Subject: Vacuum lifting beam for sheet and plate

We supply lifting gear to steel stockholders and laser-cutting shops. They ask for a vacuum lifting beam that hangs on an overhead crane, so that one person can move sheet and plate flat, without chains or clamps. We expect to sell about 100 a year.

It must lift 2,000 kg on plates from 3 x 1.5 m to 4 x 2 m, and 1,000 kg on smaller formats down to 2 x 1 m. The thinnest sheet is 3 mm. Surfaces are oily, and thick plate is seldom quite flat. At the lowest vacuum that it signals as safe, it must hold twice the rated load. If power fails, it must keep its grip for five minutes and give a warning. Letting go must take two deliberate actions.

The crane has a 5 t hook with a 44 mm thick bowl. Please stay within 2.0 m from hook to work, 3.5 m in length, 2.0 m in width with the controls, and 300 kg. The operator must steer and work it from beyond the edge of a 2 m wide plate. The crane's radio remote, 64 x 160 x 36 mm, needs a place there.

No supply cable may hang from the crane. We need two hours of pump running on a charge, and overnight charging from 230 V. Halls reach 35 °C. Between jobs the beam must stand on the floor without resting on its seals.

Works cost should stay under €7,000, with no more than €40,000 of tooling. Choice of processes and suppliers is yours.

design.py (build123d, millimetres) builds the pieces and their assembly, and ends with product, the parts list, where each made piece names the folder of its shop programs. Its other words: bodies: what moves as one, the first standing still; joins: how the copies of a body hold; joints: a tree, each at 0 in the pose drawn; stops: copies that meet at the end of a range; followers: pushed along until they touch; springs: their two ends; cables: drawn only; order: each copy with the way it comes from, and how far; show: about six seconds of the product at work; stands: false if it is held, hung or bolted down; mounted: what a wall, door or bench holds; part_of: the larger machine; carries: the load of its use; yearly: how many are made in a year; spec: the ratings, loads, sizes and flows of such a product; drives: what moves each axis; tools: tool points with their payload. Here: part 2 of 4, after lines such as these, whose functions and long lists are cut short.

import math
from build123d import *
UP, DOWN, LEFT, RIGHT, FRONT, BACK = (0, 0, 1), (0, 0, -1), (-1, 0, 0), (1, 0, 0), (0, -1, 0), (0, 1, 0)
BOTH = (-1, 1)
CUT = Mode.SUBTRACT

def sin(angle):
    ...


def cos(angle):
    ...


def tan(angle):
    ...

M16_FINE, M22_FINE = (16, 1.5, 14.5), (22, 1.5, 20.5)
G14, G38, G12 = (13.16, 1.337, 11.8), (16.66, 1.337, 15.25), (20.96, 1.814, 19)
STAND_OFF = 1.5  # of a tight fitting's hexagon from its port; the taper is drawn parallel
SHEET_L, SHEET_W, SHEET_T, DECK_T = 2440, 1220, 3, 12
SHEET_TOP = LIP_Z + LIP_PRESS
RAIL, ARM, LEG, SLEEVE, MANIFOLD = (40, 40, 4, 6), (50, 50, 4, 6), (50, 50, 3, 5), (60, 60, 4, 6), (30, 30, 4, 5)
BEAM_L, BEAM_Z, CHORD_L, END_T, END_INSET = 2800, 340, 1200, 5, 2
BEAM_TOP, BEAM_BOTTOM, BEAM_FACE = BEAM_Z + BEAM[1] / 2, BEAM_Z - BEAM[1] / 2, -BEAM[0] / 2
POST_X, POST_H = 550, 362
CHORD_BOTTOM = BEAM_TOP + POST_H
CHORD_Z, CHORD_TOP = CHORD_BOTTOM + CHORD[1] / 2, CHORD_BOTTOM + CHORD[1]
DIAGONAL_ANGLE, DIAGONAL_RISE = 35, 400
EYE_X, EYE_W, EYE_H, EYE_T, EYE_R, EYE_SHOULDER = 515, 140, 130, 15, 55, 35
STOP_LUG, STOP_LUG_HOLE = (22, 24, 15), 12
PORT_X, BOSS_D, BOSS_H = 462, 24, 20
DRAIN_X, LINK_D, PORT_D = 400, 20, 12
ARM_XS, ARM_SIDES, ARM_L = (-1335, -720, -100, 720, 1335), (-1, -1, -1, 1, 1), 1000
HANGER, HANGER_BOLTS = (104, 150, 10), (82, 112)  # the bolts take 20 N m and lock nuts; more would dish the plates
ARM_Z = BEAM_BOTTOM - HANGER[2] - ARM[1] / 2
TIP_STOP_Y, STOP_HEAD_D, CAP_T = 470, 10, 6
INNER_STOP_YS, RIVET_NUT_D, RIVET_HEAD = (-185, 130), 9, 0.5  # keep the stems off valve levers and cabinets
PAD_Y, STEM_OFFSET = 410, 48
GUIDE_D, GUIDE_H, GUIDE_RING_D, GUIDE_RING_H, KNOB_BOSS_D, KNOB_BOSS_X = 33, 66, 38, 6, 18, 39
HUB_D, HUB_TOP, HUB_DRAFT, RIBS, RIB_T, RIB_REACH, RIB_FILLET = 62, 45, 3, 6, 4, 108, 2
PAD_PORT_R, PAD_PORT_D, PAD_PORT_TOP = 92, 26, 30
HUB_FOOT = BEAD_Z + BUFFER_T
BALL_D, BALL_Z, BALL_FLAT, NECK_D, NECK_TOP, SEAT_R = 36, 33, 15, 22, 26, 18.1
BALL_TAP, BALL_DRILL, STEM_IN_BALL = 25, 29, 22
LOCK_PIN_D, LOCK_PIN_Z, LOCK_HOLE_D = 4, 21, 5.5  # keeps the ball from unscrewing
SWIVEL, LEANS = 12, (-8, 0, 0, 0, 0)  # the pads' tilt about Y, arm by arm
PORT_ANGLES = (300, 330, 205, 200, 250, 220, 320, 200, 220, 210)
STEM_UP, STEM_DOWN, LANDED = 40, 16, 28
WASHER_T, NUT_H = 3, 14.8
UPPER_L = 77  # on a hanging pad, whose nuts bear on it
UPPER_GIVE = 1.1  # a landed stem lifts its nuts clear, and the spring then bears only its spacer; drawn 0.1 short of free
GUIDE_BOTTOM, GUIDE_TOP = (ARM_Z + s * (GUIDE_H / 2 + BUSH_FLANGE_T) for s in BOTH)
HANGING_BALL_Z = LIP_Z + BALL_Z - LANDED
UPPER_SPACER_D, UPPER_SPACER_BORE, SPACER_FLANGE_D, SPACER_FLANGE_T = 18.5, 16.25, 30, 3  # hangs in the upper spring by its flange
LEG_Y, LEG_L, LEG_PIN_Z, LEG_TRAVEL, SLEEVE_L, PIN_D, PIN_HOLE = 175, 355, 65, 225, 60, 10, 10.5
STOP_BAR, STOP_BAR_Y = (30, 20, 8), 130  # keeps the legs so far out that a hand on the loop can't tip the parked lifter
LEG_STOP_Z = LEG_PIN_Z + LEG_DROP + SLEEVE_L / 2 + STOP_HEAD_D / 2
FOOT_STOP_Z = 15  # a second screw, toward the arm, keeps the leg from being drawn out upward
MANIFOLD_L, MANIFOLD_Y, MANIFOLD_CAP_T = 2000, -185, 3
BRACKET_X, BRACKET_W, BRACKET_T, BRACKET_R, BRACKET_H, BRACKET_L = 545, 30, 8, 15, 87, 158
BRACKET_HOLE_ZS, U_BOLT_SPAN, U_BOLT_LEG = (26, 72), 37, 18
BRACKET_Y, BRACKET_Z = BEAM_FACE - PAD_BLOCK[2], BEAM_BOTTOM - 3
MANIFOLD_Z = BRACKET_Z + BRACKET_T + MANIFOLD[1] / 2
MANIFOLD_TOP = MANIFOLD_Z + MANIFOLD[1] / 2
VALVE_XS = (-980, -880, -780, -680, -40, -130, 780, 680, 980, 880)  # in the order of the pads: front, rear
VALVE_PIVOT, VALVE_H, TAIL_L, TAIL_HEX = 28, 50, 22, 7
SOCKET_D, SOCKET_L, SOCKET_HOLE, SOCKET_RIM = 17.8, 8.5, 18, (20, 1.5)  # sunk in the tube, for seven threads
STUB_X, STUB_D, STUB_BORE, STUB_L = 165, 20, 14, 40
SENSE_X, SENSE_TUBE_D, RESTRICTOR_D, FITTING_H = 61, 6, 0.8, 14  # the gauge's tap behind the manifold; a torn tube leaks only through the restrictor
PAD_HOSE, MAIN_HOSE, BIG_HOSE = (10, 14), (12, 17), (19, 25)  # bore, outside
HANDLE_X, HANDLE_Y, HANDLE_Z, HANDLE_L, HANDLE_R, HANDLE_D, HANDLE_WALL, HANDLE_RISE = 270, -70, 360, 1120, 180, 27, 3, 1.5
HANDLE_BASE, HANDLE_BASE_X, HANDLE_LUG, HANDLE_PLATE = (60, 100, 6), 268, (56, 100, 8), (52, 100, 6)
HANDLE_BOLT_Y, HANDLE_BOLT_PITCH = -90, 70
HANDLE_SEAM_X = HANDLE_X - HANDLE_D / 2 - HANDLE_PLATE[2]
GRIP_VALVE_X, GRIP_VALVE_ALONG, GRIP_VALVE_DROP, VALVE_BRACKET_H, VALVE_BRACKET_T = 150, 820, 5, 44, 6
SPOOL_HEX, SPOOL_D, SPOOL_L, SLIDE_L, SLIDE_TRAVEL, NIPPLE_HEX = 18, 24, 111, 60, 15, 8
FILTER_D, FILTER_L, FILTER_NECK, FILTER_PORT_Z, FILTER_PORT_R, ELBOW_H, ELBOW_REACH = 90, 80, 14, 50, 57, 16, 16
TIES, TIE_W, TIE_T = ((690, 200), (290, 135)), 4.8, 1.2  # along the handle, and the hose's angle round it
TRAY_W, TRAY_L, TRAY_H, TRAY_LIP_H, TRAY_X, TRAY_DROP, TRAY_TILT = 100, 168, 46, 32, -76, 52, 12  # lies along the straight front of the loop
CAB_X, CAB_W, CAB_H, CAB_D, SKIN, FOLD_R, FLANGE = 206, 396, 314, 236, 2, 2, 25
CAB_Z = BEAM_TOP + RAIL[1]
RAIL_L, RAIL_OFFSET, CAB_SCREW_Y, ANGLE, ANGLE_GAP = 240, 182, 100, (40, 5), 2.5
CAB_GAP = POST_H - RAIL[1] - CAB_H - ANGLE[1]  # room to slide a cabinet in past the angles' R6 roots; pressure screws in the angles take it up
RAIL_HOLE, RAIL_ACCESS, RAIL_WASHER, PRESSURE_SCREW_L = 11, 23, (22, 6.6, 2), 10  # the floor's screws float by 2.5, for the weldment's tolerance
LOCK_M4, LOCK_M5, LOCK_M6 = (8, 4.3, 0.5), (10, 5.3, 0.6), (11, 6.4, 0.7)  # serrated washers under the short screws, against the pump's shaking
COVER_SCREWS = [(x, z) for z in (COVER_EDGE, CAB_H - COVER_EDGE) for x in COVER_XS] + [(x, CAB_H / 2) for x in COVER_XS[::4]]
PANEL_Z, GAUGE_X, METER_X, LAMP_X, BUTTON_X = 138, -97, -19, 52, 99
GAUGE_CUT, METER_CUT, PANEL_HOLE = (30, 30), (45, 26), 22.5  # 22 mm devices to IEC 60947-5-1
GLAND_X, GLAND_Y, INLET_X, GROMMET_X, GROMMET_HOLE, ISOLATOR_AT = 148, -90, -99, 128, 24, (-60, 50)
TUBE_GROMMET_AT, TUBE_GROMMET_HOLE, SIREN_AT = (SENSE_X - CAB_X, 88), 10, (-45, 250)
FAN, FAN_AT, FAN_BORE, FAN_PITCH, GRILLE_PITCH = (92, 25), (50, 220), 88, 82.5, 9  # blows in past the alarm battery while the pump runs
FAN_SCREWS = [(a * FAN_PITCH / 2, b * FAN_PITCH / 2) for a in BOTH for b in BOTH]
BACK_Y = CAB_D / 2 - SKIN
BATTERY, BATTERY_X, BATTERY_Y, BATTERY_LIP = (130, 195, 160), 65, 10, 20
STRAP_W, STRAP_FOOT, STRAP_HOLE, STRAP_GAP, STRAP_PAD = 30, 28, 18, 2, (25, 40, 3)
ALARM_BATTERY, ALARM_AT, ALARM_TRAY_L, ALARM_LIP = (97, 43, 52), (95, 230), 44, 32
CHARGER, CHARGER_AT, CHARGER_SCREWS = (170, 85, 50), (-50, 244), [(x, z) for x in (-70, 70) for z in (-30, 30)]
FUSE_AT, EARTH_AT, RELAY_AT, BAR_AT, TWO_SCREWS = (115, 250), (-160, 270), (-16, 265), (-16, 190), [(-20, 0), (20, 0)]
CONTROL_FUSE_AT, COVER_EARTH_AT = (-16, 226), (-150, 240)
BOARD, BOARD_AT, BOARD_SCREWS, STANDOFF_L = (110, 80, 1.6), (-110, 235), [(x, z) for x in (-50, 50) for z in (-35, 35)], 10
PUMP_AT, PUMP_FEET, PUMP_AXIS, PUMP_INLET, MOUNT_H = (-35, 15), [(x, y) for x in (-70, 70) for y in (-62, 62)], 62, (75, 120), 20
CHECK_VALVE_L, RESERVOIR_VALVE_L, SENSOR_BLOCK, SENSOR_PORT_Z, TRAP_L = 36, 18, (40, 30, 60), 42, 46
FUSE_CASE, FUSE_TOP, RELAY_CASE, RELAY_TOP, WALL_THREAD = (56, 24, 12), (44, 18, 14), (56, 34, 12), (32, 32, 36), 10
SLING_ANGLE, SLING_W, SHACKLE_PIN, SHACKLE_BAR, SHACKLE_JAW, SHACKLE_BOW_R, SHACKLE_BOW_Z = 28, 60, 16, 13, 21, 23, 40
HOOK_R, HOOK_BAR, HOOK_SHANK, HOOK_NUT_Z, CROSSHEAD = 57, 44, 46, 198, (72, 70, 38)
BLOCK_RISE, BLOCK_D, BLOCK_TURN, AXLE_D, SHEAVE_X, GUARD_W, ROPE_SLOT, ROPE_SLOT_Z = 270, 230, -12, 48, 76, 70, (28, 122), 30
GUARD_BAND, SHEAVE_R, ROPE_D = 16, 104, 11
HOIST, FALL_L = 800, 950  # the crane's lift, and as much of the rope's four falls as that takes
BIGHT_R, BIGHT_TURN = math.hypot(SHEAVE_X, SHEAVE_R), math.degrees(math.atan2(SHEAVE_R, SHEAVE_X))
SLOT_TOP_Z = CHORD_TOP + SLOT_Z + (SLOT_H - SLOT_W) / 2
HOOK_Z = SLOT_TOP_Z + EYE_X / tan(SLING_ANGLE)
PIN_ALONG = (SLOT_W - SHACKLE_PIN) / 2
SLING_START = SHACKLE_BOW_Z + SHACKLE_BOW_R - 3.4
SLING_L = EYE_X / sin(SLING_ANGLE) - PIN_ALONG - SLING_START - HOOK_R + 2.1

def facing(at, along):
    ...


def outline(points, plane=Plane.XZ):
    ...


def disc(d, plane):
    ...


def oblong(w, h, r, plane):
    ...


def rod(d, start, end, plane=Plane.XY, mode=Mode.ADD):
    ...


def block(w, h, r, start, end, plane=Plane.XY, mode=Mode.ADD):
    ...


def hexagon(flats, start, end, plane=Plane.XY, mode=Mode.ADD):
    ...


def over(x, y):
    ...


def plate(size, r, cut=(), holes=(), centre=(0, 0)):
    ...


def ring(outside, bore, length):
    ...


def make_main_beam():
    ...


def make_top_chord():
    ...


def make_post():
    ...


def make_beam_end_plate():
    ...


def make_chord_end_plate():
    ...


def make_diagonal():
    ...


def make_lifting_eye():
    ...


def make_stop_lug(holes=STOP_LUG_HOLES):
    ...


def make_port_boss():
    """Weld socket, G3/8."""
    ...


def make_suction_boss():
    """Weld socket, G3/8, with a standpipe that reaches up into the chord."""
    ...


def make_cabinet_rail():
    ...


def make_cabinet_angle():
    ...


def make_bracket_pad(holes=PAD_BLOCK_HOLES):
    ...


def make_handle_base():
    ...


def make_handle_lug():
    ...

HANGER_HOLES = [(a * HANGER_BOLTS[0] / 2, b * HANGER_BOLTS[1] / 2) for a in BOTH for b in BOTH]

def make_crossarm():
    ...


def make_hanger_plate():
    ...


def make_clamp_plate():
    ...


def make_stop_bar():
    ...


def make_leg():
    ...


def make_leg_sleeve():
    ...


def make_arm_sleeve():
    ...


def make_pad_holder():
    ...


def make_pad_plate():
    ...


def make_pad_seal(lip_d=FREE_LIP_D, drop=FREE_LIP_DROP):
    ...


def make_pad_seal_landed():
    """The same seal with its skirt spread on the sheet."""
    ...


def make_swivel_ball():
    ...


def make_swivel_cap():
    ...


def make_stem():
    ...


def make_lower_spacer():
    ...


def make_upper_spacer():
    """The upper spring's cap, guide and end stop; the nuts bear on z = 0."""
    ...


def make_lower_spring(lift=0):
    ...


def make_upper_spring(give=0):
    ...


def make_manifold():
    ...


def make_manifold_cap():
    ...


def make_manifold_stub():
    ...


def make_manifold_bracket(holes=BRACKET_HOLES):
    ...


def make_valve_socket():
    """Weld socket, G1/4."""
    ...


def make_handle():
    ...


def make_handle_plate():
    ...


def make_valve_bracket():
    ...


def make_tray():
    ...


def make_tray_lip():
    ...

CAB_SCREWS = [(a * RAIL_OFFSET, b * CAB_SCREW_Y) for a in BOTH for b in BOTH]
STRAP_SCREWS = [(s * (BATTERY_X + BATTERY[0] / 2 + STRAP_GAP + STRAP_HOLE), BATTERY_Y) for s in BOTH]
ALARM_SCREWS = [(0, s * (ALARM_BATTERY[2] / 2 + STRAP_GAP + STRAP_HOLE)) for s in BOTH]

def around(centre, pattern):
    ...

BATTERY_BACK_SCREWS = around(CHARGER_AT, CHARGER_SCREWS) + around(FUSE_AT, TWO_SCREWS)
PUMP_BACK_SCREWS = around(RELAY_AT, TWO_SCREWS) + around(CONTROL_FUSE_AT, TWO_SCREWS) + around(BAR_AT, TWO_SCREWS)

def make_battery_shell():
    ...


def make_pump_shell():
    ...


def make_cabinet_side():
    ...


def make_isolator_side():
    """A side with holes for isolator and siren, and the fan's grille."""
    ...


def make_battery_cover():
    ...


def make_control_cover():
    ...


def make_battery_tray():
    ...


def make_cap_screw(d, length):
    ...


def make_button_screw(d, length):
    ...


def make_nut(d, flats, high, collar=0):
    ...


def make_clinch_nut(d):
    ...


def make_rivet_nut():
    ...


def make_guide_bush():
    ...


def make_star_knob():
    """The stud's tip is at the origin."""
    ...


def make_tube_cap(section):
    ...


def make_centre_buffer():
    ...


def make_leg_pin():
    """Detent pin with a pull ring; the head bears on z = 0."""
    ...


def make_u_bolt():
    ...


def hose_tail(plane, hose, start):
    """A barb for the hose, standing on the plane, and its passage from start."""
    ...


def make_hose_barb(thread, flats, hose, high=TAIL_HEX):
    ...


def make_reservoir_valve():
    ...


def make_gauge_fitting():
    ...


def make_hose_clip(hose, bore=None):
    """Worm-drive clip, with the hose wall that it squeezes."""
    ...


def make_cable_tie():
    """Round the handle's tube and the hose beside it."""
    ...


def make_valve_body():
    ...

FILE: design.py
def make_valve_lever():
    """Ball, spindle and lever, open."""
    with BuildPart() as part:
        Sphere(7)
        rod(6, 0, 20, Plane.XZ)
        rod(PAD_HOSE[0] - 2.5, -8, 8, mode=CUT)
        rod(13, 16.1, 18, Plane.XZ)
        hexagon(9, 18, 22, Plane.XZ)
        extrude(outline([(-16.1, 0), (-16.1, 9), (-22, 16), (-22, 22), (-24, 22), (-24, 15), (-18, 8), (-18, 0)], Plane.YZ), 4, both=True)
        block(11, 38, 4, 20.5, 25.5, Plane.XZ.shift_origin((0, 0, 36)))
        block(7, 16, 2, 17, 21, Plane.XZ.shift_origin((0, 0, 30)))  # sprung latch, drawn pulled back
    return part.part


def make_filter():
    """Canister with a clipped lid; G1/2 at the foot and at the side."""
    r, top, side = FILTER_D / 2, FILTER_NECK + FILTER_L, facing((0, 0, FILTER_PORT_Z), BACK)
    with BuildPart() as part:
        rod(FILTER_D, FILTER_NECK, top - 10)
        fillet(part.edges().sort_by(Axis.Z)[0], 8)
        rod(FILTER_D + 10, top - 10, top)
        fillet(part.edges().sort_by(Axis.Z)[-1], 4)
        rod(30, 0, FILTER_NECK)
        rod(30, r - 5, FILTER_PORT_R, side)
        for angle in (50, 170, 290):
            clip = Plane.XZ.rotated((0, 0, angle))
            extrude(outline([(r - 1, 36), (r + 9, 30), (r + 10, 33), (r + 6, 50), (r + 9, top - 12), (r + 9, top + 2), (r - 3, top + 2), (r - 3, top - 1), (r - 1, top - 1)], clip), 5, both=True)
        rod(FILTER_D - 6, FILTER_NECK + 4, top - 3, mode=CUT)
        rod(G12[0], 0, FILTER_NECK + 4, mode=CUT)
        rod(G12[0], 0, FILTER_PORT_R, side, CUT)
    return part.part


def make_water_trap():
    """Filter head and screw-on bowl; the element is left out."""
    bowl = facing((0, 0, TRAP_L / 2 + 3), FRONT)
    with BuildPart() as part:
        rod(34, 15, 62, bowl)
        fillet(part.edges().sort_by(Axis.Y)[0], 6)
        block(36, 30, 4, 6, TRAP_L)
        hexagon(20, 0, 6)
        rod(G38[0], -10, 0)
        rod(28, 11, 57, bowl, CUT)
        rod(10, 0, 11, bowl, CUT)
        rod(10, -10, TRAP_L, mode=CUT)
        rod(G38[0], TRAP_L - 13, TRAP_L, mode=CUT)
    return part.part


def make_nipple():
    """Clamps the bracket to the filter, which is held the right way meanwhile; that thread takes liquid sealant."""
    with BuildPart() as part:
        rod(G12[0], -VALVE_BRACKET_T - 12, NIPPLE_HEX + 12)
        hexagon(27, 0, NIPPLE_HEX)
        rod(14, -20, 30, mode=CUT)
    return part.part


def make_slide_valve():
    """The pad side is at z = 0; a wall parts it from the reservoir side."""
    with BuildPart() as part:
        rod(SPOOL_D, 0, SPOOL_L)
        hexagon(30, 0, SPOOL_HEX)
        hexagon(30, SPOOL_L - SPOOL_HEX, SPOOL_L)
        for d, start, end in ((G12[0], 0, 14), (14, 0, 34), (14, 40, SPOOL_L), (G12[0], SPOOL_L - 14, SPOOL_L)):
            rod(d, start, end, mode=CUT)
        for z in (28, 46):
            for way in (RIGHT, BACK):
                rod(7, -SPOOL_D, SPOOL_D, facing((0, 0, z), way), CUT)
    return part.part


def make_valve_sleeve():
    """Pushed forward, its chamber joins both sides; pulled back, it bares the pad side."""
    with BuildPart() as part:
        rod(38, 0, SLIDE_L)
        chamfer(part.edges().filter_by(GeomType.CIRCLE), 2)
        for z in range(8, 50, 8):
            rod(40, z, z + 5)
        rod(7, 0, 24, facing((0, 0, SLIDE_L - 6), RIGHT))  # safety catch
        rod(SPOOL_D + 0.1, 0, SLIDE_L, mode=CUT)
        rod(31, 5, 34, mode=CUT)
    return part.part


def make_hose_elbow(thread, hose):
    branch = facing((ELBOW_REACH, 0, ELBOW_H), RIGHT)
    with BuildPart() as part:
        block(25, 25, 5, 0, ELBOW_H + 13)
        fillet(part.edges().group_by(Axis.Z)[-1], 3)
        rod(thread[0], -12, 0)
        rod(hose[0] + 3, -6, 0, branch)
        hose_tail(branch, hose, -ELBOW_REACH)
        rod(round(thread[2] - 5), -12, ELBOW_H + 6, mode=CUT)
    return part.part


TEE_BRANCH, TEE_L = 40, 58


def make_reservoir_tee():
    branch = facing((0, ELBOW_REACH, TEE_BRANCH), BACK)
    with BuildPart() as part:
        rod(G38[0], -11, 0)
        hexagon(20, 0, 9)
        rod(18, 9, TEE_L)
        block(21, 21, 4, TEE_BRANCH - 12, TEE_BRANCH + 12)
        rod(20.5, TEE_BRANCH, TEE_L)
        rod(17, -8, 0, branch)
        hose_tail(branch, MAIN_HOSE, -ELBOW_REACH)
        rod(11, -11, TEE_L, mode=CUT)
        rod(G38[0], TEE_L - 11, TEE_L, mode=CUT)
    return part.part


def make_drain_plug():
    with BuildPart() as part:
        rod(G38[0], -11, 0)
        hexagon(20, 0, 7)
    return part.part


def make_check_valve():
    with BuildPart() as part:
        rod(G12[0], -11, CHECK_VALVE_L + 11)
        hexagon(27, 0, CHECK_VALVE_L)
        rod(13, -11, CHECK_VALVE_L + 11, mode=CUT)
    return part.part


def make_pump():
    """Motor, eccentric vane chamber, exhaust silencer and foot."""
    shaft, chamber, inlet = facing((0, 0, PUMP_AXIS), RIGHT), facing((0, -5, PUMP_AXIS), RIGHT), over(PUMP_INLET[0], 0)
    with BuildPart() as part:
        block(170, 146, 8, 0, 4)
        block(150, 50, 4, 4, 22)
        rod(96, -115, 35, shaft)
        rod(108, 35, 115, shaft)
        for x in (40, 49, 96, 105):
            rod(114, x, x + 4, shaft)
        rod(32, PUMP_AXIS, PUMP_INLET[1], inlet)
        block(40, 34, 3, PUMP_AXIS, PUMP_AXIS + 60, over(-60, 0))  # terminal box
        exhaust = facing((0, -36, PUMP_AXIS - 16), RIGHT)
        rod(24, 115, 145, exhaust)
        rod(66, -95, 15, shaft, CUT)
        rod(15.06, -110, 110, shaft, CUT)
        rod(80, 50, 100, chamber, CUT)
        rod(G12[0], PUMP_INLET[1] - 14, PUMP_INLET[1], inlet, CUT)
        rod(13, PUMP_AXIS, PUMP_INLET[1], inlet, CUT)
        rod(8, 99, 145, exhaust, CUT)
        for x, y in PUMP_FEET:
            rod(6.6, 0, 4, over(x, y), CUT)
    return part.part


def make_pump_rotor():
    with BuildPart() as part:
        rod(15, -109.9, 109.9, Plane.YZ)
        rod(64, -90, 10, Plane.YZ)
        rod(69, 50.1, 99.9, Plane.YZ)
        with BuildSketch(Plane.YZ.offset(50)):
            with PolarLocations(26, 4):
                Rectangle(20, 3)
        extrude(amount=50, mode=CUT)
    return part.part


def make_pump_mount():
    with BuildPart() as part:
        rod(20, 0, MOUNT_H)
        rod(6, MOUNT_H, MOUNT_H + 14)
        rod(6, 0, 11, mode=CUT)
    return part.part


def make_vacuum_switch():
    with BuildPart() as part:
        rod(G14[0], -10, 0)
        hexagon(24, 0, 12)
        rod(28, 12, 45)
        rod(4, -10, 6, mode=CUT)
    return part.part


def make_grommet(hole, bore):
    with BuildPart() as part:
        rod(hole, 0, SKIN)
        rod(hole + 3, -2, 0)
        rod(hole + 3, SKIN, SKIN + 2)
        rod(bore, -2, SKIN + 2, mode=CUT)
    return part.part


# ---------------------------------------------------------------- bought electric parts
BATTERY_POSTS = [(0, -75), (0, 75)]  # plus, minus
ALARM_POSTS = [(-35, 0), (35, 0)]


def make_battery(size, posts, post_d):
    with BuildPart() as part:
        block(size[0], size[1], 4, 0, size[2])
        fillet(part.edges().group_by(Axis.Z)[-1], 3)
        for x, y in posts:
            rod(post_d, size[2], size[2] + 6, over(x, y))
    return part.part


def make_wall_unit(size, screws, top=None):
    """A case that is screwed to the cabinet's back from outside."""
    with BuildPart() as part:
        block(size[0], size[1], 3, 0, size[2])
        if top:
            block(top[0], top[1], 2, size[2], size[2] + top[2])
        for x, y in screws:
            rod(4, 0, WALL_THREAD, over(x, y), CUT)
    return part.part


def make_charger():
    with BuildPart() as part:
        add(make_wall_unit(CHARGER, CHARGER_SCREWS))
        with BuildSketch(Plane.XY.offset(CHARGER[2])):
            with GridLocations(0, 10, 1, 7):
                Rectangle(CHARGER[0], 5)
        extrude(amount=-4, mode=CUT)
    return part.part


def make_fan():
    """Frame, motor and struts; the impeller is left out."""
    side, deep = FAN
    with BuildPart() as part:
        block(side, side, 5, 0, deep)
        rod(FAN_BORE, 0, deep, mode=CUT)
        rod(36, 2, deep)
        for size in ((FAN_BORE + 2, 4), (4, FAN_BORE + 2)):
            block(*size, 0.5, deep - 3, deep)
        for x, y in FAN_SCREWS:
            rod(4.3, 0, deep, over(x, y), CUT)
    return part.part


def make_instrument(bezel, cutout, window, depth, keys=0):
    """Snap-in panel instrument; the panel's face is at z = 0."""
    w, h = cutout[0] - 0.3, cutout[1] - 0.3
    with BuildPart() as part:
        block(bezel[0], bezel[1], 2, 0, bezel[2])
        chamfer(part.edges().group_by(Axis.Z)[-1], 1)
        block(w, h, 1, -depth, 0)
        for s in BOTH:
            extrude(outline([(s * (w / 2 - 1), -SKIN), (s * (w / 2 + 0.7), -SKIN), (s * (w / 2 - 1), -SKIN - 10)]), 4, both=True)
        block(window[0], window[1], 1, bezel[2] - 1, bezel[2], over(0, window[2]), CUT)
        for k in range(keys):
            block(5, 3, 1, bezel[2], bezel[2] + 1, over(8 * (k - 1), -11))
    return part.part


GAUGE_BEZEL, GAUGE_WINDOW, METER_BEZEL, METER_WINDOW, INSTRUMENT_DEPTH = (35, 36, 7), (24, 18, 3), (49, 30, 3), (38, 18, 0), 28
DEVICE_DEPTH, LEGEND_T = 42, 1.5


def make_panel_device(head_d, head_h, edge, recess=0):
    """A 22 mm device; its head bears on z = 0."""
    with BuildPart() as part:
        rod(head_d, 0, head_h)
        fillet(part.edges().sort_by(Axis.Z)[-1], edge)
        rod(M22_FINE[0], -16, 0)
        rod(19, -DEVICE_DEPTH, -16)
        if recess:
            rod(recess, 3, head_h, mode=CUT)
    return part.part


def make_button_cap():
    with BuildPart() as part:
        rod(20, 0, 9)
        fillet(part.edges().sort_by(Axis.Z)[-1], 1.5)
    return part.part


def make_legend_holder():
    with BuildPart() as part:
        with BuildSketch():
            Circle(15)
            Rectangle(30, 33, align=(Align.CENTER, Align.MIN))
            Circle(PANEL_HOLE / 2, mode=CUT)
        extrude(amount=LEGEND_T)
        block(25, 12, 0.5, LEGEND_T - 0.5, LEGEND_T, over(0, 24), CUT)
    return part.part


def make_isolator_key():
    with BuildPart() as part:
        rod(13.9, 3, 22)
        extrude(outline([(-13, 16), (-13, 26), (30, 52), (30, 32), (12, 16)], Plane.YZ), 5, both=True)
    return part.part


def make_gland():
    with BuildPart() as part:
        rod(16, -8, 0)
        hexagon(19, 0, 3.5)
        revolve(outline([(0, 3.5), (7.6, 3.5), (7.6, 5.5), (10.6, 5.5), (10.6, 19), (7.6, 25), (0, 25)]), Axis.Z)
        rod(10, -8, 25, mode=CUT)
    return part.part


REMOTE = (64, 160, 36)


def make_remote():
    with BuildPart() as part:
        block(REMOTE[0], REMOTE[1], 12, 0, REMOTE[2])
        fillet(part.edges().group_by(Axis.Z)[-1], 4)
    return part.part


def make_remote_keys():
    with BuildPart() as part:
        block(6, 112, 2, 0, 0.5, over(13, -1))
        block(46, 16, 2, 0, 1, over(0, -62))
        for y in (-36, -8, 20):
            block(26, 6, 2, 0, 0.5, over(0, y))
            for s in BOTH:
                rod(20, 0, 5, over(13 * s, y))
        rod(17, 0, 5, over(13, 56))
        block(6, 20, 2, 5, 14, over(13, 56))
    return part.part


def make_remote_stop():
    with BuildPart() as part:
        rod(24, 6, 13)
        fillet(part.edges().sort_by(Axis.Z)[-1], 4)
        rod(14, 0, 6)
    return part.part


# ---------------------------------------------------------------- rigging and work
SHACKLE_EYE_Y = (SHACKLE_JAW + SHACKLE_BAR + 1) / 2


def make_shackle():
    """Bow shackle, 2 t; the pin lies along Y."""
    y, z = SHACKLE_BOW_R * cos(15), SHACKLE_BOW_Z - SHACKLE_BOW_R * sin(15)
    foot = y - (z - 11) * tan(15)
    with BuildPart() as part:
        with BuildLine(Plane.YZ):
            Line((-foot, 11), (-y, z))
            ThreePointArc((-y, z), (0, SHACKLE_BOW_Z + SHACKLE_BOW_R), (y, z))
            Line((y, z), (foot, 11))
        with BuildSketch(facing((0, -foot, 11), (0, -sin(15), cos(15)))):
            Circle(SHACKLE_BAR / 2)
        sweep()
        for s in BOTH:
            rod(31, s * SHACKLE_JAW / 2, s * (2 * SHACKLE_EYE_Y - SHACKLE_JAW / 2), Plane.XZ)
        rod(SHACKLE_PIN, -40, 0, Plane.XZ, CUT)
        rod(SHACKLE_PIN + 0.5, 0, 40, Plane.XZ, CUT)
    return part.part


SHACKLE_HALF = 2 * SHACKLE_EYE_Y - SHACKLE_JAW / 2


def make_shackle_pin():
    with BuildPart() as part:
        rod(SHACKLE_PIN, -2 * SHACKLE_HALF, 0)
        rod(22, 0, 4)
        block(20, 20, 7, -3.5, 3.5, Plane.XZ.shift_origin((0, 0, 11)))
        rod(7, -4, 4, facing((0, 0, 13), BACK), CUT)
    return part.part


def teardrop(plane, r, length):
    with BuildSketch(plane) as sketch:
        Circle(r)
        rise = r * r / length
        Polygon((0, 0), (math.sqrt(r * r - rise * rise), rise), (0, length), (-math.sqrt(r * r - rise * rise), rise), align=None)
    return sketch.sketch


def make_sling():
    """Flat webbing with a folded eye at each end, a quarter turn apart."""
    upper = Plane((0, 0, SLING_L), x_dir=BACK, z_dir=LEFT)
    sections = [(100, 12, 20), (190, 36, 14), (330, SLING_W, 7), (SLING_L - 300, SLING_W, 7), (SLING_L - 130, 34, 14), (SLING_L - 110, 24, 22)]
    with BuildPart() as part:
        loft([oblong(w, t, 2, Plane.XY.offset(z)) for z, w, t in sections], ruled=True)
        for plane, bar, thick, wide in ((Plane.XZ, SHACKLE_BAR, 8, 20), (upper, HOOK_BAR, 6, 24)):
            extrude(teardrop(plane, bar / 2 + thick, 175), wide / 2, both=True)
            extrude(teardrop(plane, bar / 2, 100), wide, both=True, mode=CUT)
    return part.part


def make_crane_hook():
    """The origin is the middle of the bowl."""
    def across(x, z, angle, d):
        return disc(d, Plane((x, 0, z), x_dir=BACK, z_dir=(cos(angle), 0, sin(angle))))
    x, z = HOOK_R * sin(55), -HOOK_R * cos(55)
    with BuildPart() as part:
        revolve(across(x, z, 55, HOOK_BAR), Axis.Y, 110)
        loft([across(x, z, 55, HOOK_BAR), across(55, 5, 90, 34), across(60, 48, 70, 16)])
        loft([across(-x, z, 125, HOOK_BAR), across(-66, 10, 85, 60), across(-44, 58, 48, 58), across(-12, 96, 62, 52), across(0, 140, 90, HOOK_SHANK)])
        rod(HOOK_SHANK, 140, HOOK_NUT_Z)
        rod(56, HOOK_NUT_Z, HOOK_NUT_Z + 40)
        rod(5, -30, 30, facing((0, 0, HOOK_NUT_Z + 33), FRONT), CUT)  # for the nut's locking pin
        rod(30, HOOK_NUT_Z + 40, BLOCK_RISE - AXLE_D / 2 - 0.2)
        rod(14, -9, 9, facing((30, 0, 106), FRONT))  # the latch's pivot
        extrude(outline([(10, 116), (35, 112), (38, 100), (36, 78), (49, 34), (43, 32), (26, 76), (24, 98), (4, 98)]), 6, both=True)  # sprung safety latch, drawn fast to the hook
    return part.part


def rope_slots(margin, mode):
    with BuildSketch(Plane.XZ) as slots:
        with Locations(*[(s * SHEAVE_X, ROPE_SLOT_Z) for s in BOTH]):
            RectangleRounded(ROPE_SLOT[0] + 2 * margin, ROPE_SLOT[1] + 2 * margin, 10 + margin)
    extrude(slots.sketch, BLOCK_D, both=True, mode=mode)


def make_hook_block():
    """Two guarded sheaves on an axle, and the crosshead that the hook turns in."""
    w, deep, high = CROSSHEAD
    seat = HOOK_NUT_Z - BLOCK_RISE
    with BuildPart() as rims:
        rod(BLOCK_D + 6, -2 * SHEAVE_X, 2 * SHEAVE_X, Plane.YZ)
        rope_slots(9, Mode.INTERSECT)
    with BuildPart() as part:
        for s in BOTH:
            rod(BLOCK_D, s * SHEAVE_X - GUARD_W / 2, s * SHEAVE_X + GUARD_W / 2, Plane.YZ)
        fillet(part.edges().filter_by(GeomType.CIRCLE), 10)
        for s in BOTH:
            rod(BLOCK_D + 3, s * SHEAVE_X - GUARD_BAND / 2, s * SHEAVE_X + GUARD_BAND / 2, Plane.YZ)  # the band that joins a guard's halves
        add(rims.part)
        rope_slots(0, CUT)
        for s in BOTH:
            rod(BLOCK_D - 20, s * SHEAVE_X - 15, s * SHEAVE_X + 15, Plane.YZ)
            revolve(disc(16, over(s * SHEAVE_X, SHEAVE_R)), Axis.X, mode=CUT)
            block(deep + 10, 170, 39, s * w / 2, s * (w / 2 + 11), Plane.YZ.shift_origin((0, 0, -45)))
        rod(AXLE_D, -SHEAVE_X - GUARD_W / 2 - 3, SHEAVE_X + GUARD_W / 2 + 3, Plane.YZ)
        with BuildSketch(Plane.XY.offset(seat)) as crosshead:
            Rectangle(w, deep)
            chamfer(crosshead.vertices(), 18)
        extrude(amount=-high)
        rod(HOOK_SHANK + 0.2, seat - high, seat, mode=CUT)
    return part.part


def make_crane_rope():
    """The middle of the hoist rope, which lies still on the crane's equaliser; its falls run, and are cables."""
    with BuildPart() as part:
        with BuildLine(Plane.XZ):
            CenterArc((0, 0), BIGHT_R, 0, 180)
        with BuildSketch(over(BIGHT_R, 0)):
            Circle(ROPE_D / 2)
        sweep()
    return part.part


def make_sheet():
    return plate((SHEET_L, SHEET_W, SHEET_T), 1)


def make_pallet():
    top = SHEET_TOP - SHEET_T
    with BuildPart() as part:
        block(SHEET_L, SHEET_W, 1, top - DECK_T, top)
        for x in (-950, 0, 950):
            block(70, SHEET_W - 10, 1, 0, top - DECK_T, over(x, 0))
    return part.part


# ---------------------------------------------------------------- where the copies stand
def place(at, z=UP, x=None):
    return Location(Plane(at, x_dir=x or (BACK if z in (LEFT, RIGHT) else RIGHT), z_dir=z))


def up(z):
    return Pos(0, 0, z)


def point(frame, x=0, y=0, z=0):
    return [round(v, 3) for v in (frame * Pos(x, y, z)).position]


def way(frame, along=UP):
    return [round(v, 6) for v in (frame * Pos(*along)).position - frame.position]


FLIP, TIGHT = Rot(180, 0, 0), up(STAND_OFF)
ENDS = [Rot(0, 0, 180), Rot(0, 0, 0)]
PADS = [(k, ARM_XS[k], ARM_SIDES[k], row * PAD_Y, 0 if k in (0, 4) else LANDED) for k in range(5) for row in BOTH]
HOLDERS = [Pos(x, y, ARM_Z) * ENDS[side > 0] for k, x, side, y, lift in PADS]
BALLS = [Pos(x + side * STEM_OFFSET, y, HANGING_BALL_Z + lift) for k, x, side, y, lift in PADS]
PLATES = [ball * Rot(0, LEANS[pad[0]], 0) * Rot(0, 0, turn) * up(-BALL_Z) for ball, pad, turn in zip(BALLS, PADS, PORT_ANGLES)]
PAD_PORTS = [p * Pos(PAD_PORT_R, 0, PAD_PORT_TOP) * TIGHT for p in PLATES]
LOWER_SEATS = [ball * up(NECK_TOP + WASHER_T) for ball in BALLS]
GUIDE_TOPS = [Pos(ball.position.X, ball.position.Y, GUIDE_TOP) for ball in BALLS]
UPPER_SEATS = [top * up(UPPER_L + UPPER_GIVE * bool(pad[4])) for top, pad in zip(GUIDE_TOPS, PADS)]
NUT_SEATS = [top * up(UPPER_L + SPACER_FLANGE_T + pad[4]) for top, pad in zip(GUIDE_TOPS, PADS)]
FREE_PADS, LANDED_PADS = ([i for i, pad in enumerate(PADS) if bool(pad[4]) == landed] for landed in (False, True))
LEG_BRACKETS = [Pos(s * ARM_XS[4], row * LEG_Y, ARM_Z) * ENDS[s > 0] for s in BOTH for row in BOTH]
LEGS = [bracket * Pos(-SLEEVE[0], 0, 0) * place((0, 0, 0), LEFT, UP) for bracket in LEG_BRACKETS]
# The middle arm's bolts are turned round: under the battery cabinet there is room for a spanner, but not for a hexagon key
HANGER_ENDS = [(Pos(x + a, b, BEAM_TOP + HANGER[2]), place((x + a, b, BEAM_BOTTOM - HANGER[2]), DOWN, BACK))[::-1 if k == 2 else 1]
               for k, x in enumerate(ARM_XS) for a, b in HANGER_HOLES]
TIP_STOPS = [Pos(x, s * TIP_STOP_Y, ARM_Z + ARM[1] / 2) for x in ARM_XS for s in BOTH]
INNER_STOPS = [place((x, y, ARM_Z - ARM[1] / 2), DOWN) for x in ARM_XS[1:4] for y in INNER_STOP_YS]
LEG_STOPS = [leg * place((LEG_STOP_Z - LEG_PIN_Z, -LEG[0] / 2, 0), FRONT) for leg in LEGS]
FOOT_STOPS = [leg * place((FOOT_STOP_Z - LEG_PIN_Z, 0, -LEG[1] / 2), DOWN) for leg in LEGS]
VALVES = [Pos(x, MANIFOLD_Y, MANIFOLD_TOP) for x in VALVE_XS]
STUB = place((STUB_X, MANIFOLD_Y - MANIFOLD[0] / 2, MANIFOLD_Z), FRONT)
SENSE_PORT = place((SENSE_X, MANIFOLD_Y + MANIFOLD[0] / 2, MANIFOLD_Z), BACK)
GAUGE_FITTING = SENSE_PORT * up(SOCKET_RIM[1]) * TIGHT
TEE = place((PORT_X, 0, CHORD_BOTTOM - BOSS_H), DOWN) * TIGHT
RESERVOIR_VALVE = TEE * up(TEE_L) * TIGHT
HANDLE = Pos(0, HANDLE_Y, HANDLE_Z) * Rot(-HANDLE_RISE, 0, 0)
HANDLE_BOLTS = [place((s * HANDLE_SEAM_X, HANDLE_BOLT_Y, HANDLE_Z + k * HANDLE_BOLT_PITCH / 2), (s, 0, 0)) for s in BOTH for k in BOTH]
GRIP = HANDLE * place((GRIP_VALVE_X, -GRIP_VALVE_ALONG, -GRIP_VALVE_DROP), FRONT)
SPOOL = GRIP * up(VALVE_BRACKET_T + NIPPLE_HEX) * TIGHT
VALVE_ELBOW = SPOOL * up(SPOOL_L) * TIGHT * Rot(0, 0, -15)
FILTER_ELBOW = GRIP * FLIP * place((0, FILTER_PORT_R, FILTER_PORT_Z), BACK, UP) * TIGHT
ELBOW_TAIL = place((ELBOW_REACH, 0, ELBOW_H), RIGHT)

TRAY = HANDLE * Pos(TRAY_X, HANDLE_D / 2 + TRAY_W / 2 - HANDLE_L, -TRAY_DROP) * Rot(0, 0, -90) * Rot(TRAY_TILT, 0, 0)
HOSE_TIES = [HANDLE * place((HANDLE_X, -along, 0), FRONT) * Rot(0, 0, turn) for along, turn in TIES]
REMOTE_AT = TRAY * Pos(-12, REMOTE[1] / 2, SKIN)
CABINETS = [Pos(s * CAB_X, 0, CAB_Z) for s in BOTH]
LEFT_CAB, RIGHT_CAB = CABINETS
LEFT_WALL, RIGHT_WALL = (cab * place((0, BACK_Y, 0), FRONT) for cab in CABINETS)
COVERS = [cab * place((0, -CAB_D / 2, 0), FRONT) for cab in CABINETS]
GAUGE, METER, LAMP, BUTTON = (COVERS[1] * Pos(x, PANEL_Z, SKIN) for x in (GAUGE_X, METER_X, LAMP_X, BUTTON_X))
COVER_EARTH = COVERS[0] * Pos(*COVER_EARTH_AT, SKIN) * FLIP
INLET = LEFT_CAB * Pos(INLET_X, GLAND_Y, CAB_H)
ISOLATOR, SIREN = (RIGHT_CAB * place((CAB_W / 2, *spot), RIGHT) for spot in (ISOLATOR_AT, SIREN_AT))
FAN_SEAT = RIGHT_CAB * place((CAB_W / 2 - SKIN, *FAN_AT), LEFT)
FLOOR_SCREWS = [cab * place((x, y, -RAIL[2]), DOWN) for cab in CABINETS for x, y in CAB_SCREWS]
COVER_SEATS = [cover * Pos(x, y, SKIN) for cover in COVERS for x, y in COVER_SCREWS]
MOUNT_SEATS = [RIGHT_CAB * Pos(x, y) * FLIP for x, y in around(PUMP_AT, PUMP_FEET)]
WALL_SEATS = [wall * Pos(x, y, -SKIN) * FLIP for wall, screws in ((LEFT_WALL, BATTERY_BACK_SCREWS), (RIGHT_WALL, PUMP_BACK_SCREWS)) for x, y in screws]
GLANDS = [LEFT_CAB * Pos(GLAND_X, GLAND_Y, 0), RIGHT_CAB * Pos(-GLAND_X, GLAND_Y, 0)]
BATTERIES = [LEFT_CAB * Pos(s * BATTERY_X, BATTERY_Y, 2 * SKIN) for s in BOTH]
ALARM_SEAT = RIGHT_WALL * Pos(*ALARM_AT, SKIN)
# Foam pads line the straps and the alarm tray's lips, and are squeezed by a third
STRAP_PADS = [battery * place((0, 0, BATTERY[2] + STRAP_GAP), DOWN, BACK) for battery in BATTERIES]
STRAP_PADS += [battery * place((s * (BATTERY[0] / 2 + STRAP_GAP), 0, BATTERY[2] / 2), (-s, 0, 0), BACK) for battery, s in zip(BATTERIES, BOTH)]
STRAP_PADS += [ALARM_SEAT * up(ALARM_BATTERY[1] + STRAP_GAP) * FLIP]
STRAP_PADS += [ALARM_SEAT * place((0, s * (ALARM_BATTERY[2] / 2 + STRAP_GAP), (ALARM_BATTERY[1] + STRAP_GAP) / 2), (0, -s, 0)) for s in BOTH]
STRAP_PADS += [ALARM_SEAT * place((s * (ALARM_BATTERY[0] / 2 + STRAP_GAP), 0, ALARM_LIP / 2), (-s, 0, 0), UP) for s in BOTH]
PUMP = RIGHT_CAB * Pos(*PUMP_AT, SKIN + MOUNT_H)
CHECK_VALVE = PUMP * Pos(PUMP_INLET[0], 0, PUMP_INLET[1]) * TIGHT
SENSOR = CHECK_VALVE * up(CHECK_VALVE_L) * TIGHT
VACUUM_SWITCH, WATER_TRAP = (SENSOR * place((s * SENSOR_BLOCK[0] / 2, 0, SENSOR_PORT_Z), (s, 0, 0)) * TIGHT for s in BOTH)
PUMP_ELBOW = WATER_TRAP * up(TRAP_L) * TIGHT * Rot(0, 0, 230)
CONTROL_BOARD = RIGHT_WALL * Pos(*BOARD_AT, STANDOFF_L - SKIN)
PAD_TAILS = [port * up(TAIL_HEX) for port in PAD_PORTS]
VALVE_TAILS = [valve * up(VALVE_H) for valve in VALVES]
MAIN_TAILS = [PUMP_ELBOW * ELBOW_TAIL, RESERVOIR_VALVE * up(RESERVOIR_VALVE_L), TEE * place((0, ELBOW_REACH, TEE_BRANCH), BACK), VALVE_ELBOW * ELBOW_TAIL]
SHACKLES = [end * Pos(EYE_X, 0, SLOT_TOP_Z) * Rot(0, -SLING_ANGLE, 0) * up(PIN_ALONG) * end for end in ENDS]
BLOCK = up(HOOK_Z + BLOCK_RISE) * Rot(0, 0, BLOCK_TURN)
BIGHT = BLOCK * up(FALL_L) * Rot(0, 0, BIGHT_TURN)
CLIP_Z = 11

AT = {
    "Main beam": [up(BEAM_Z)],
    "Beam end plate": [end * place((BEAM_L / 2 - END_T, 0, BEAM_Z), RIGHT) for end in ENDS],
    "Stop lug": [end * Pos(BEAM_L / 2, 0, BEAM_TOP - END_INSET - STOP_LUG[2]) for end in ENDS],
    "Post": [place((s * POST_X, 0, BEAM_TOP + POST_H / 2), LEFT, UP) for s in BOTH],
    "Top chord": [up(CHORD_Z)],
    "Chord end plate": [end * place((CHORD_L / 2 - END_T, 0, CHORD_Z), RIGHT) for end in ENDS],
    "Diagonal": [end * Pos(CHORD_L / 2, 0, BEAM_TOP + DIAGONAL_RISE) * Rot(0, DIAGONAL_ANGLE, 0) for end in ENDS],
    "Lifting eye": [place((s * EYE_X, EYE_T / 2, CHORD_TOP), FRONT) for s in BOTH],
    "Suction boss": [place((PORT_X, 0, CHORD_BOTTOM), DOWN)],
    "Port boss": [place((DRAIN_X, 0, BEAM_BOTTOM), DOWN)],
    "Cabinet rail": [cab * place((s * RAIL_OFFSET, 0, -RAIL[1] / 2), UP, BACK) for cab in CABINETS for s in BOTH],
    "Cabinet angle": [cab * end * place((CAB_W / 2 + ANGLE_GAP + ANGLE[1], 0, CAB_H + CAB_GAP + ANGLE[1]), DOWN, FRONT) for cab in CABINETS for end in ENDS],
    "Bracket pad": [place((s * BRACKET_X, BEAM_FACE, BEAM_Z), FRONT) for s in BOTH],
    "Handle base": [place((s * HANDLE_BASE_X, BEAM_FACE, HANDLE_Z), FRONT) for s in BOTH],
    "Handle lug": [place((s * HANDLE_SEAM_X, HANDLE_BOLT_Y, HANDLE_Z), (-s, 0, 0)) for s in BOTH],
    "Crossarm": [place((x, 0, ARM_Z), UP, BACK) for x in ARM_XS],
    "Hanger plate": [Pos(x, 0, BEAM_BOTTOM - HANGER[2]) for x in ARM_XS],
    "Clamp plate": [Pos(x, 0, BEAM_TOP) for x in ARM_XS],
    "Stop bar": [Pos(s * ARM_XS[4], row * STOP_BAR_Y, ARM_Z + ARM[1] / 2) for s in BOTH for row in BOTH],
    "Hanger bolt": [head for head, nut in HANGER_ENDS],
    "Nut M10": [nut for head, nut in HANGER_ENDS] + [b * up(-HANDLE_LUG[2]) * FLIP for b in HANDLE_BOLTS],
    "Arm cap": [place((x, s * ARM_L / 2, ARM_Z), (0, s, 0)) for x in ARM_XS for s in BOTH],
    "Stop screw": TIP_STOPS + [spot * up(RIVET_HEAD) for spot in INNER_STOPS] + LEG_STOPS + [end * Pos(BEAM_L / 2 + STOP_LUG_HOLE, 0, BEAM_TOP - END_INSET) for end in ENDS] + FOOT_STOPS,
    "Stop nut": [spot * up(-wall) * FLIP for spots, wall in ((TIP_STOPS, ARM[2]), (LEG_STOPS + FOOT_STOPS, LEG[2])) for spot in spots],
    "Rivet nut": INNER_STOPS,
    "Arm sleeve": [bracket * place((0, 0, 0), UP, BACK) for bracket in LEG_BRACKETS],
    "Leg sleeve": LEGS,
    "Weld nut": [bracket * place((SLEEVE[0] / 2, 0, 0), RIGHT) for bracket in LEG_BRACKETS],
    "Leg": [leg * Pos(LEG_L / 2 - LEG_PIN_Z, 0, 0) for leg in LEGS],
    "Leg cap": [leg * place((LEG_L - LEG_PIN_Z, 0, 0), RIGHT) for leg in LEGS],
    "Leg pin": [Pos(leg.position) * place((0, -SLEEVE[0] / 2, 0), FRONT) * Rot(0, 0, turn) for leg, turn in zip(LEGS, (150, 0, 40, 0))],
    "Pad holder": HOLDERS,
    "Guide bush": [holder * place((STEM_OFFSET, 0, s * GUIDE_H / 2), (0, 0, s)) for s in BOTH for holder in HOLDERS],
    "Star knob": [holder * place((-ARM[0] / 2, 0, 0), LEFT) for holder in HOLDERS] + [bracket * place((ARM[0] / 2, 0, 0), RIGHT) for bracket in LEG_BRACKETS],
    "Pad plate": PLATES,
    "Pad seal": [PLATES[i] for i in FREE_PADS],
    "Pad seal landed": [PLATES[i] for i in LANDED_PADS],
    "Centre buffer": [p * up(HUB_FOOT) for p in PLATES],
    "Swivel cap": [p * up(HUB_TOP) for p in PLATES],
    "Pad barb": PAD_PORTS,
    "Pad hose clip": [tail * up(CLIP_Z) for tail in PAD_TAILS + VALVE_TAILS],
    "Swivel ball": BALLS,
    "Stem": [ball * up(NECK_TOP - STEM_IN_BALL) for ball in BALLS],
    "Lock pin": [ball * place((0, -NECK_D / 2, LOCK_PIN_Z), BACK) for ball in BALLS],
    "Seat washer": [seat * up(-WASHER_T) for seat in LOWER_SEATS],
    "Lower spacer": LOWER_SEATS,
    "Upper spacer": [seat * up(SPACER_FLANGE_T) * FLIP for seat in UPPER_SEATS],
    "Lower spring": [LOWER_SEATS[i] for i in FREE_PADS],
    "Lower spring landed": [LOWER_SEATS[i] for i in LANDED_PADS],
    "Upper spring": [GUIDE_TOPS[i] for i in FREE_PADS],
    "Upper spring landed": [GUIDE_TOPS[i] for i in LANDED_PADS],
    "Stem nut": [seat * up(k * NUT_H) * Rot(0, 0, 20 * k) for k in (0, 1) for seat in NUT_SEATS],
    "Manifold": [Pos(0, MANIFOLD_Y, MANIFOLD_Z)],
    "Manifold cap": [place((s * (MANIFOLD_L / 2 - MANIFOLD_CAP_T), MANIFOLD_Y, MANIFOLD_Z), (s, 0, 0)) for s in BOTH],
    "Valve socket": VALVES + [SENSE_PORT],
    "Gauge fitting": [GAUGE_FITTING],
    "Manifold stub": [STUB],
    "Stub hose clip": [STUB * up(16) * Rot(0, 0, 180)],
    "Manifold bracket": [Pos(s * BRACKET_X, BRACKET_Y, BRACKET_Z) for s in BOTH],
    "Bracket screw": [place((s * BRACKET_X, BRACKET_Y - BRACKET_T - 1.6, BEAM_BOTTOM + z), FRONT) for s in BOTH for z in BRACKET_HOLE_ZS],
    "Washer M6": [place((s * BRACKET_X, BRACKET_Y - BRACKET_T, BEAM_BOTTOM + z), FRONT) for s in BOTH for z in BRACKET_HOLE_ZS],
    "U bolt": [Pos(s * BRACKET_X, MANIFOLD_Y, BRACKET_Z + BRACKET_T) for s in BOTH],
    "Nut M6": [place((s * BRACKET_X, MANIFOLD_Y + k * U_BOLT_SPAN / 2, BRACKET_Z), DOWN) for s in BOTH for k in BOTH]
    + [PUMP * Pos(x, y, 4) for x, y in PUMP_FEET] + [LEFT_CAB * Pos(x, y, 2 * SKIN) for x, y in STRAP_SCREWS]
    + [RIGHT_WALL * Pos(x, y, SKIN) for x, y in around(ALARM_AT, ALARM_SCREWS)] + [LEFT_WALL * Pos(*EARTH_AT, 5.2), COVER_EARTH * up(SKIN)],
    "Pad valve": VALVES,
    "Valve lever": [valve * up(VALVE_PIVOT) * Rot(0, 0 if pad[4] else 90, 0) for valve, pad in zip(VALVES, PADS)],
    "Reservoir tee": [TEE],
    "Reservoir valve": [RESERVOIR_VALVE],
    "Drain plug": [place((DRAIN_X, 0, BEAM_BOTTOM - BOSS_H), DOWN)],
    "Main hose clip": [tail * up(CLIP_Z) for tail in MAIN_TAILS],
    "Handle": [HANDLE],
    "Handle plate": [place((s * HANDLE_SEAM_X, HANDLE_BOLT_Y, HANDLE_Z), (s, 0, 0)) for s in BOTH],
    "Handle bolt": [b * up(HANDLE_PLATE[2]) for b in HANDLE_BOLTS],
    "Valve bracket": [GRIP],
    "Tray": [TRAY * place((0, TRAY_L / 2, 0), UP, BACK)],
    "Tray lip": [TRAY * place((0, 0, TRAY_H - TRAY_LIP_H / 2), FRONT)],
    "Remote": [REMOTE_AT],
    "Remote keys": [REMOTE_AT * up(REMOTE[2])],
    "Remote stop": [REMOTE_AT * Pos(-14, 56, REMOTE[2])],
    "Filter": [GRIP * FLIP],
    "Nipple": [GRIP * up(VALVE_BRACKET_T)],
    "Slide valve": [SPOOL],
    "Valve sleeve": [SPOOL * up(SPOOL_HEX)],
    "Valve elbow": [VALVE_ELBOW],
    "Filter elbow": [FILTER_ELBOW],
    "Filter hose clip": [FILTER_ELBOW * ELBOW_TAIL * up(CLIP_Z) * Rot(0, 0, 180)],
    "Cable tie": HOSE_TIES,
    "Battery shell": [LEFT_CAB],
    "Pump shell": [RIGHT_CAB],
    "Cabinet side": [cab * place((s * CAB_W / 2, 0, CAB_H / 2), (-s, 0, 0), (0, 0, s)) for cab, s in ((LEFT_CAB, -1), (LEFT_CAB, 1), (RIGHT_CAB, -1))],
    "Isolator side": [RIGHT_CAB * place((CAB_W / 2, 0, CAB_H / 2), LEFT, UP)],
    "Battery cover": COVERS[:1],
    "Control cover": COVERS[1:],
    "Lock washer M5": COVER_SEATS,
    "Cover screw": [seat * up(LOCK_M5[2]) for seat in COVER_SEATS],
    "Clinch nut M5": [cover * Pos(x, y, -SKIN) * FLIP for cover in COVERS for x, y in COVER_SCREWS],
    "Clinch nut M6": [cab * Pos(x, y, SKIN) for cab in CABINETS for x, y in CAB_SCREWS],
    "Rail washer": FLOOR_SCREWS,
    "Cabinet screw": [spot * up(RAIL_WASHER[2]) for spot in FLOOR_SCREWS],
    "Pressure screw": [cab * Pos(x, y, CAB_H + PRESSURE_SCREW_L) for cab in CABINETS for x, y in CAB_SCREWS],
    "Battery tray": [LEFT_CAB * Pos(0, BATTERY_Y, SKIN)],
    "Battery": BATTERIES,
    "Battery strap": [LEFT_CAB * place((0, BATTERY_Y, SKIN), UP, BACK)],
    "Lock washer M6": MOUNT_SEATS,
    "Screw M6": [seat * up(LOCK_M6[2]) for seat in MOUNT_SEATS] + [LEFT_CAB * Pos(x, y) * FLIP for x, y in STRAP_SCREWS]
    + [RIGHT_WALL * Pos(x, y, -SKIN) * FLIP for x, y in around(ALARM_AT, ALARM_SCREWS)],
    "Earth stud": [LEFT_WALL * Pos(*EARTH_AT, -SKIN) * FLIP],
    "Earth nut": [LEFT_WALL * Pos(*EARTH_AT)],
    "Cover earth stud": [COVER_EARTH],
    "Charger": [LEFT_WALL * Pos(*CHARGER_AT)],
    "Main fuse": [LEFT_WALL * Pos(*FUSE_AT)],
    "Lock washer M4": WALL_SEATS,
    "Screw M4": [seat * up(LOCK_M4[2]) for seat in WALL_SEATS],
    "Mains inlet": [INLET],
    "Panel nut": [device * up(-SKIN) * FLIP for device in (INLET, ISOLATOR, LAMP, BUTTON, SIREN)],
    "Cable gland": [gland * FLIP for gland in GLANDS],
    "Gland nut": [gland * up(SKIN) * Rot(0, 0, 30) for gland in GLANDS],
    "Grommet": [RIGHT_CAB * Pos(GROMMET_X, GLAND_Y)],
    "Tube grommet": [RIGHT_CAB * Pos(*TUBE_GROMMET_AT)],
    "Siren": [SIREN],
    "Fan": [FAN_SEAT],
    "Fan screw": [FAN_SEAT * Pos(x, y, -SKIN) * FLIP for x, y in FAN_SCREWS],
    "Fan nut": [FAN_SEAT * Pos(x, y, FAN[1]) for x, y in FAN_SCREWS],
    "Pump mount": [PUMP * Pos(x, y, -MOUNT_H) for x, y in PUMP_FEET],
    "Pump": [PUMP],
    "Pump rotor": [PUMP * up(PUMP_AXIS)],
    "Check valve": [CHECK_VALVE],
    "Sensor block": [SENSOR],
    "Vacuum switch": [VACUUM_SWITCH],
    "Water trap": [WATER_TRAP],
    "Pump elbow": [PUMP_ELBOW],
    "Control board": [CONTROL_BOARD],
    "Standoff": [RIGHT_WALL * Pos(x, y, -SKIN) for x, y in around(BOARD_AT, BOARD_SCREWS)],
    "Screw M3": [CONTROL_BOARD * Pos(x, y, BOARD[2]) for x, y in BOARD_SCREWS],
    "Pump relay": [RIGHT_WALL * Pos(*RELAY_AT)],
    "Control fuses": [RIGHT_WALL * Pos(*CONTROL_FUSE_AT)],
    "Minus bar": [RIGHT_WALL * Pos(*BAR_AT)],
    "Alarm tray": [RIGHT_WALL * Pos(*ALARM_AT) * Rot(0, 0, 90)],
    "Alarm battery": [ALARM_SEAT * place((0, -ALARM_BATTERY[2] / 2, ALARM_BATTERY[1] / 2), BACK)],
    "Alarm strap": [RIGHT_WALL * Pos(*ALARM_AT)],
    "Strap pad": STRAP_PADS,
    "Isolator": [ISOLATOR],
    "Isolator key": [ISOLATOR],
    "Vacuum gauge": [GAUGE],
    "Gauge display": [GAUGE * Pos(0, GAUGE_WINDOW[2], GAUGE_BEZEL[2] - 1)],
    "Battery meter": [METER],
    "Legend holder": [LAMP, BUTTON],
    "Legend plate": [device * Pos(0, 24, LEGEND_T - 0.5) for device in (LAMP, BUTTON)],
    "Green lamp": [LAMP * up(LEGEND_T)],
    "Power button": [BUTTON * up(LEGEND_T)],
    "Button cap": [BUTTON * up(LEGEND_T + 3)],
    "Shackle": SHACKLES,
    "Shackle pin": [shackle * place((0, -SHACKLE_HALF, 0), FRONT) for shackle in SHACKLES],
    "Sling": [shackle * up(SLING_START) for shackle in SHACKLES],
    "Crane hook": [up(HOOK_Z)],
    "Hook block": [BLOCK],
    "Crane rope": [BIGHT],
    "Sheet": [up(SHEET_TOP - SHEET_T)],
    "Pallet": [up(0)],
}

if __name__ == "__main__":
    def placed(name, part):
        return [spot * part for spot in AT[name]]

    assembly = Compound(children=[
        *placed("Main beam", make_main_beam()),  # Main beam
        *placed("Beam end plate", make_beam_end_plate()),  # Beam end plate
        *placed("Stop lug", make_stop_lug()),  # Stop lug
        *placed("Post", make_post()),  # Post
        *placed("Top chord", make_top_chord()),  # Top chord
        *placed("Chord end plate", make_chord_end_plate()),  # Chord end plate
        *placed("Diagonal", make_diagonal()),  # Diagonal
        *placed("Lifting eye", make_lifting_eye()),  # Lifting eye
        *placed("Suction boss", make_suction_boss()),  # Suction boss
        *placed("Port boss", make_port_boss()),  # Port boss
        *placed("Cabinet rail", make_cabinet_rail()),  # Cabinet rail
        *placed("Cabinet angle", make_cabinet_angle()),  # Cabinet angle
        *placed("Bracket pad", make_bracket_pad()),  # Bracket pad
        *placed("Handle base", make_handle_base()),  # Handle base
        *placed("Handle lug", make_handle_lug()),  # Handle lug
        *placed("Crossarm", make_crossarm()),  # Crossarm
        *placed("Hanger plate", make_hanger_plate()),  # Hanger plate
        *placed("Clamp plate", make_clamp_plate()),  # Clamp plate
        *placed("Stop bar", make_stop_bar()),  # Stop bar
        *placed("Hanger bolt", make_cap_screw(10, 140)),  # Hanger bolt
        *placed("Nut M10", make_nut(10, 16, 8.4, 3)),  # Nut M10
        *placed("Arm cap", make_tube_cap(ARM)),  # Arm cap
        *placed("Stop screw", make_cap_screw(6, 14)),  # Stop screw
        *placed("Stop nut", make_nut(6, 10, 5.2, 1.8)),  # Stop nut
        *placed("Rivet nut", make_rivet_nut()),  # Rivet nut
        *placed("Arm sleeve", make_arm_sleeve()),  # Arm sleeve
        *placed("Leg sleeve", make_leg_sleeve()),  # Leg sleeve
        *placed("Weld nut", make_nut(8, 14, 6.5)),  # Weld nut
        *placed("Leg", make_leg()),  # Leg
        *placed("Leg cap", make_tube_cap(LEG)),  # Leg cap
        *placed("Leg pin", make_leg_pin()),  # Leg pin
        *placed("Pad holder", make_pad_holder()),  # Pad holder
        *placed("Guide bush", make_guide_bush()),  # Guide bush
        *placed("Star knob", make_star_knob()),  # Star knob
        *placed("Pad plate", make_pad_plate()),  # Pad plate
        *placed("Pad seal", make_pad_seal()),  # Pad seal
        *placed("Pad seal landed", make_pad_seal_landed()),  # Pad seal landed
        *placed("Centre buffer", make_centre_buffer()),  # Centre buffer
        *placed("Swivel cap", make_swivel_cap()),  # Swivel cap
        *placed("Pad barb", make_hose_barb(G14, 17, PAD_HOSE)),  # Pad barb
        *placed("Pad hose clip", make_hose_clip(PAD_HOSE)),  # Pad hose clip
        *placed("Swivel ball", make_swivel_ball()),  # Swivel ball
        *placed("Stem", make_stem()),  # Stem
        *placed("Lock pin", ring(LOCK_PIN_D, 2.4, NECK_D)),  # Lock pin
        *placed("Seat washer", ring(30, 17, WASHER_T)),  # Seat washer
        *placed("Lower spacer", make_lower_spacer()),  # Lower spacer
        *placed("Upper spacer", make_upper_spacer()),  # Upper spacer
        *placed("Lower spring", make_lower_spring()),  # Lower spring
        *placed("Lower spring landed", make_lower_spring(LANDED)),  # Lower spring landed
        *placed("Upper spring", make_upper_spring()),  # Upper spring
        *placed("Upper spring landed", make_upper_spring(UPPER_GIVE)),  # Upper spring landed
        *placed("Stem nut", make_nut(16, 24, NUT_H)),  # Stem nut
        *placed("Manifold", make_manifold()),  # Manifold
        *placed("Manifold cap", make_manifold_cap()),  # Manifold cap
        *placed("Valve socket", make_valve_socket()),  # Valve socket
        *placed("Gauge fitting", make_gauge_fitting()),  # Gauge fitting
        *placed("Manifold stub", make_manifold_stub()),  # Manifold stub
        *placed("Stub hose clip", make_hose_clip(BIG_HOSE, STUB_D)),  # Stub hose clip
        *placed("Manifold bracket", make_manifold_bracket()),  # Manifold bracket
        *placed("Bracket screw", make_cap_screw(6, 16)),  # Bracket screw
        *placed("Washer M6", ring(12, 6.4, 1.6)),  # Washer M6
        *placed("U bolt", make_u_bolt()),  # U bolt
        *placed("Nut M6", make_nut(6, 10, 5.2, 1.8)),  # Nut M6
        *placed("Pad valve", make_valve_body()),  # Pad valve
        *placed("Valve lever", make_valve_lever()),  # Valve lever
        *placed("Reservoir tee", make_reservoir_tee()),  # Reservoir tee
        *placed("Reservoir valve", make_reservoir_valve()),  # Reservoir valve
        *placed("Drain plug", make_drain_plug()),  # Drain plug
        *placed("Main hose clip", make_hose_clip(MAIN_HOSE)),  # Main hose clip
        *placed("Handle", make_handle()),  # Handle
        *placed("Handle plate", make_handle_plate()),  # Handle plate
        *placed("Handle bolt", make_cap_screw(10, 30)),  # Handle bolt
        *placed("Valve bracket", make_valve_bracket()),  # Valve bracket
        *placed("Tray", make_tray()),  # Tray
        *placed("Tray lip", make_tray_lip()),  # Tray lip
        *placed("Remote", make_remote()),  # Remote
        *placed("Remote keys", make_remote_keys()),  # Remote keys
        *placed("Remote stop", make_remote_stop()),  # Remote stop
        *placed("Filter", make_filter()),  # Filter
        *placed("Nipple", make_nipple()),  # Nipple
        *placed("Slide valve", make_slide_valve()),  # Slide valve
        *placed("Valve sleeve", make_valve_sleeve()),  # Valve sleeve
        *placed("Valve elbow", make_hose_elbow(G12, MAIN_HOSE)),  # Valve elbow
        *placed("Filter elbow", make_hose_elbow(G12, BIG_HOSE)),  # Filter elbow
        *placed("Filter hose clip", make_hose_clip(BIG_HOSE)),  # Filter hose clip
        *placed("Cable tie", make_cable_tie()),  # Cable tie
        *placed("Battery shell", make_battery_shell()),  # Battery shell
        *placed("Pump shell", make_pump_shell()),  # Pump shell
        *placed("Cabinet side", make_cabinet_side()),  # Cabinet side
        *placed("Isolator side", make_isolator_side()),  # Isolator side
        *placed("Battery cover", make_battery_cover()),  # Battery cover
        *placed("Control cover", make_control_cover()),  # Control cover
        *placed("Lock washer M5", ring(*LOCK_M5)),  # Lock washer M5
        *placed("Cover screw", make_button_screw(5, 8)),  # Cover screw
        *placed("Clinch nut M5", make_clinch_nut(5)),  # Clinch nut M5
        *placed("Clinch nut M6", make_clinch_nut(6)),  # Clinch nut M6
        *placed("Rail washer", ring(*RAIL_WASHER)),  # Rail washer
        *placed("Cabinet screw", make_cap_screw(6, 14)),  # Cabinet screw
        *placed("Pressure screw", make_cap_screw(6, PRESSURE_SCREW_L)),  # Pressure screw
        *placed("Battery tray", make_battery_tray()),  # Battery tray
        *placed("Battery", make_battery(BATTERY, BATTERY_POSTS, 14)),  # Battery
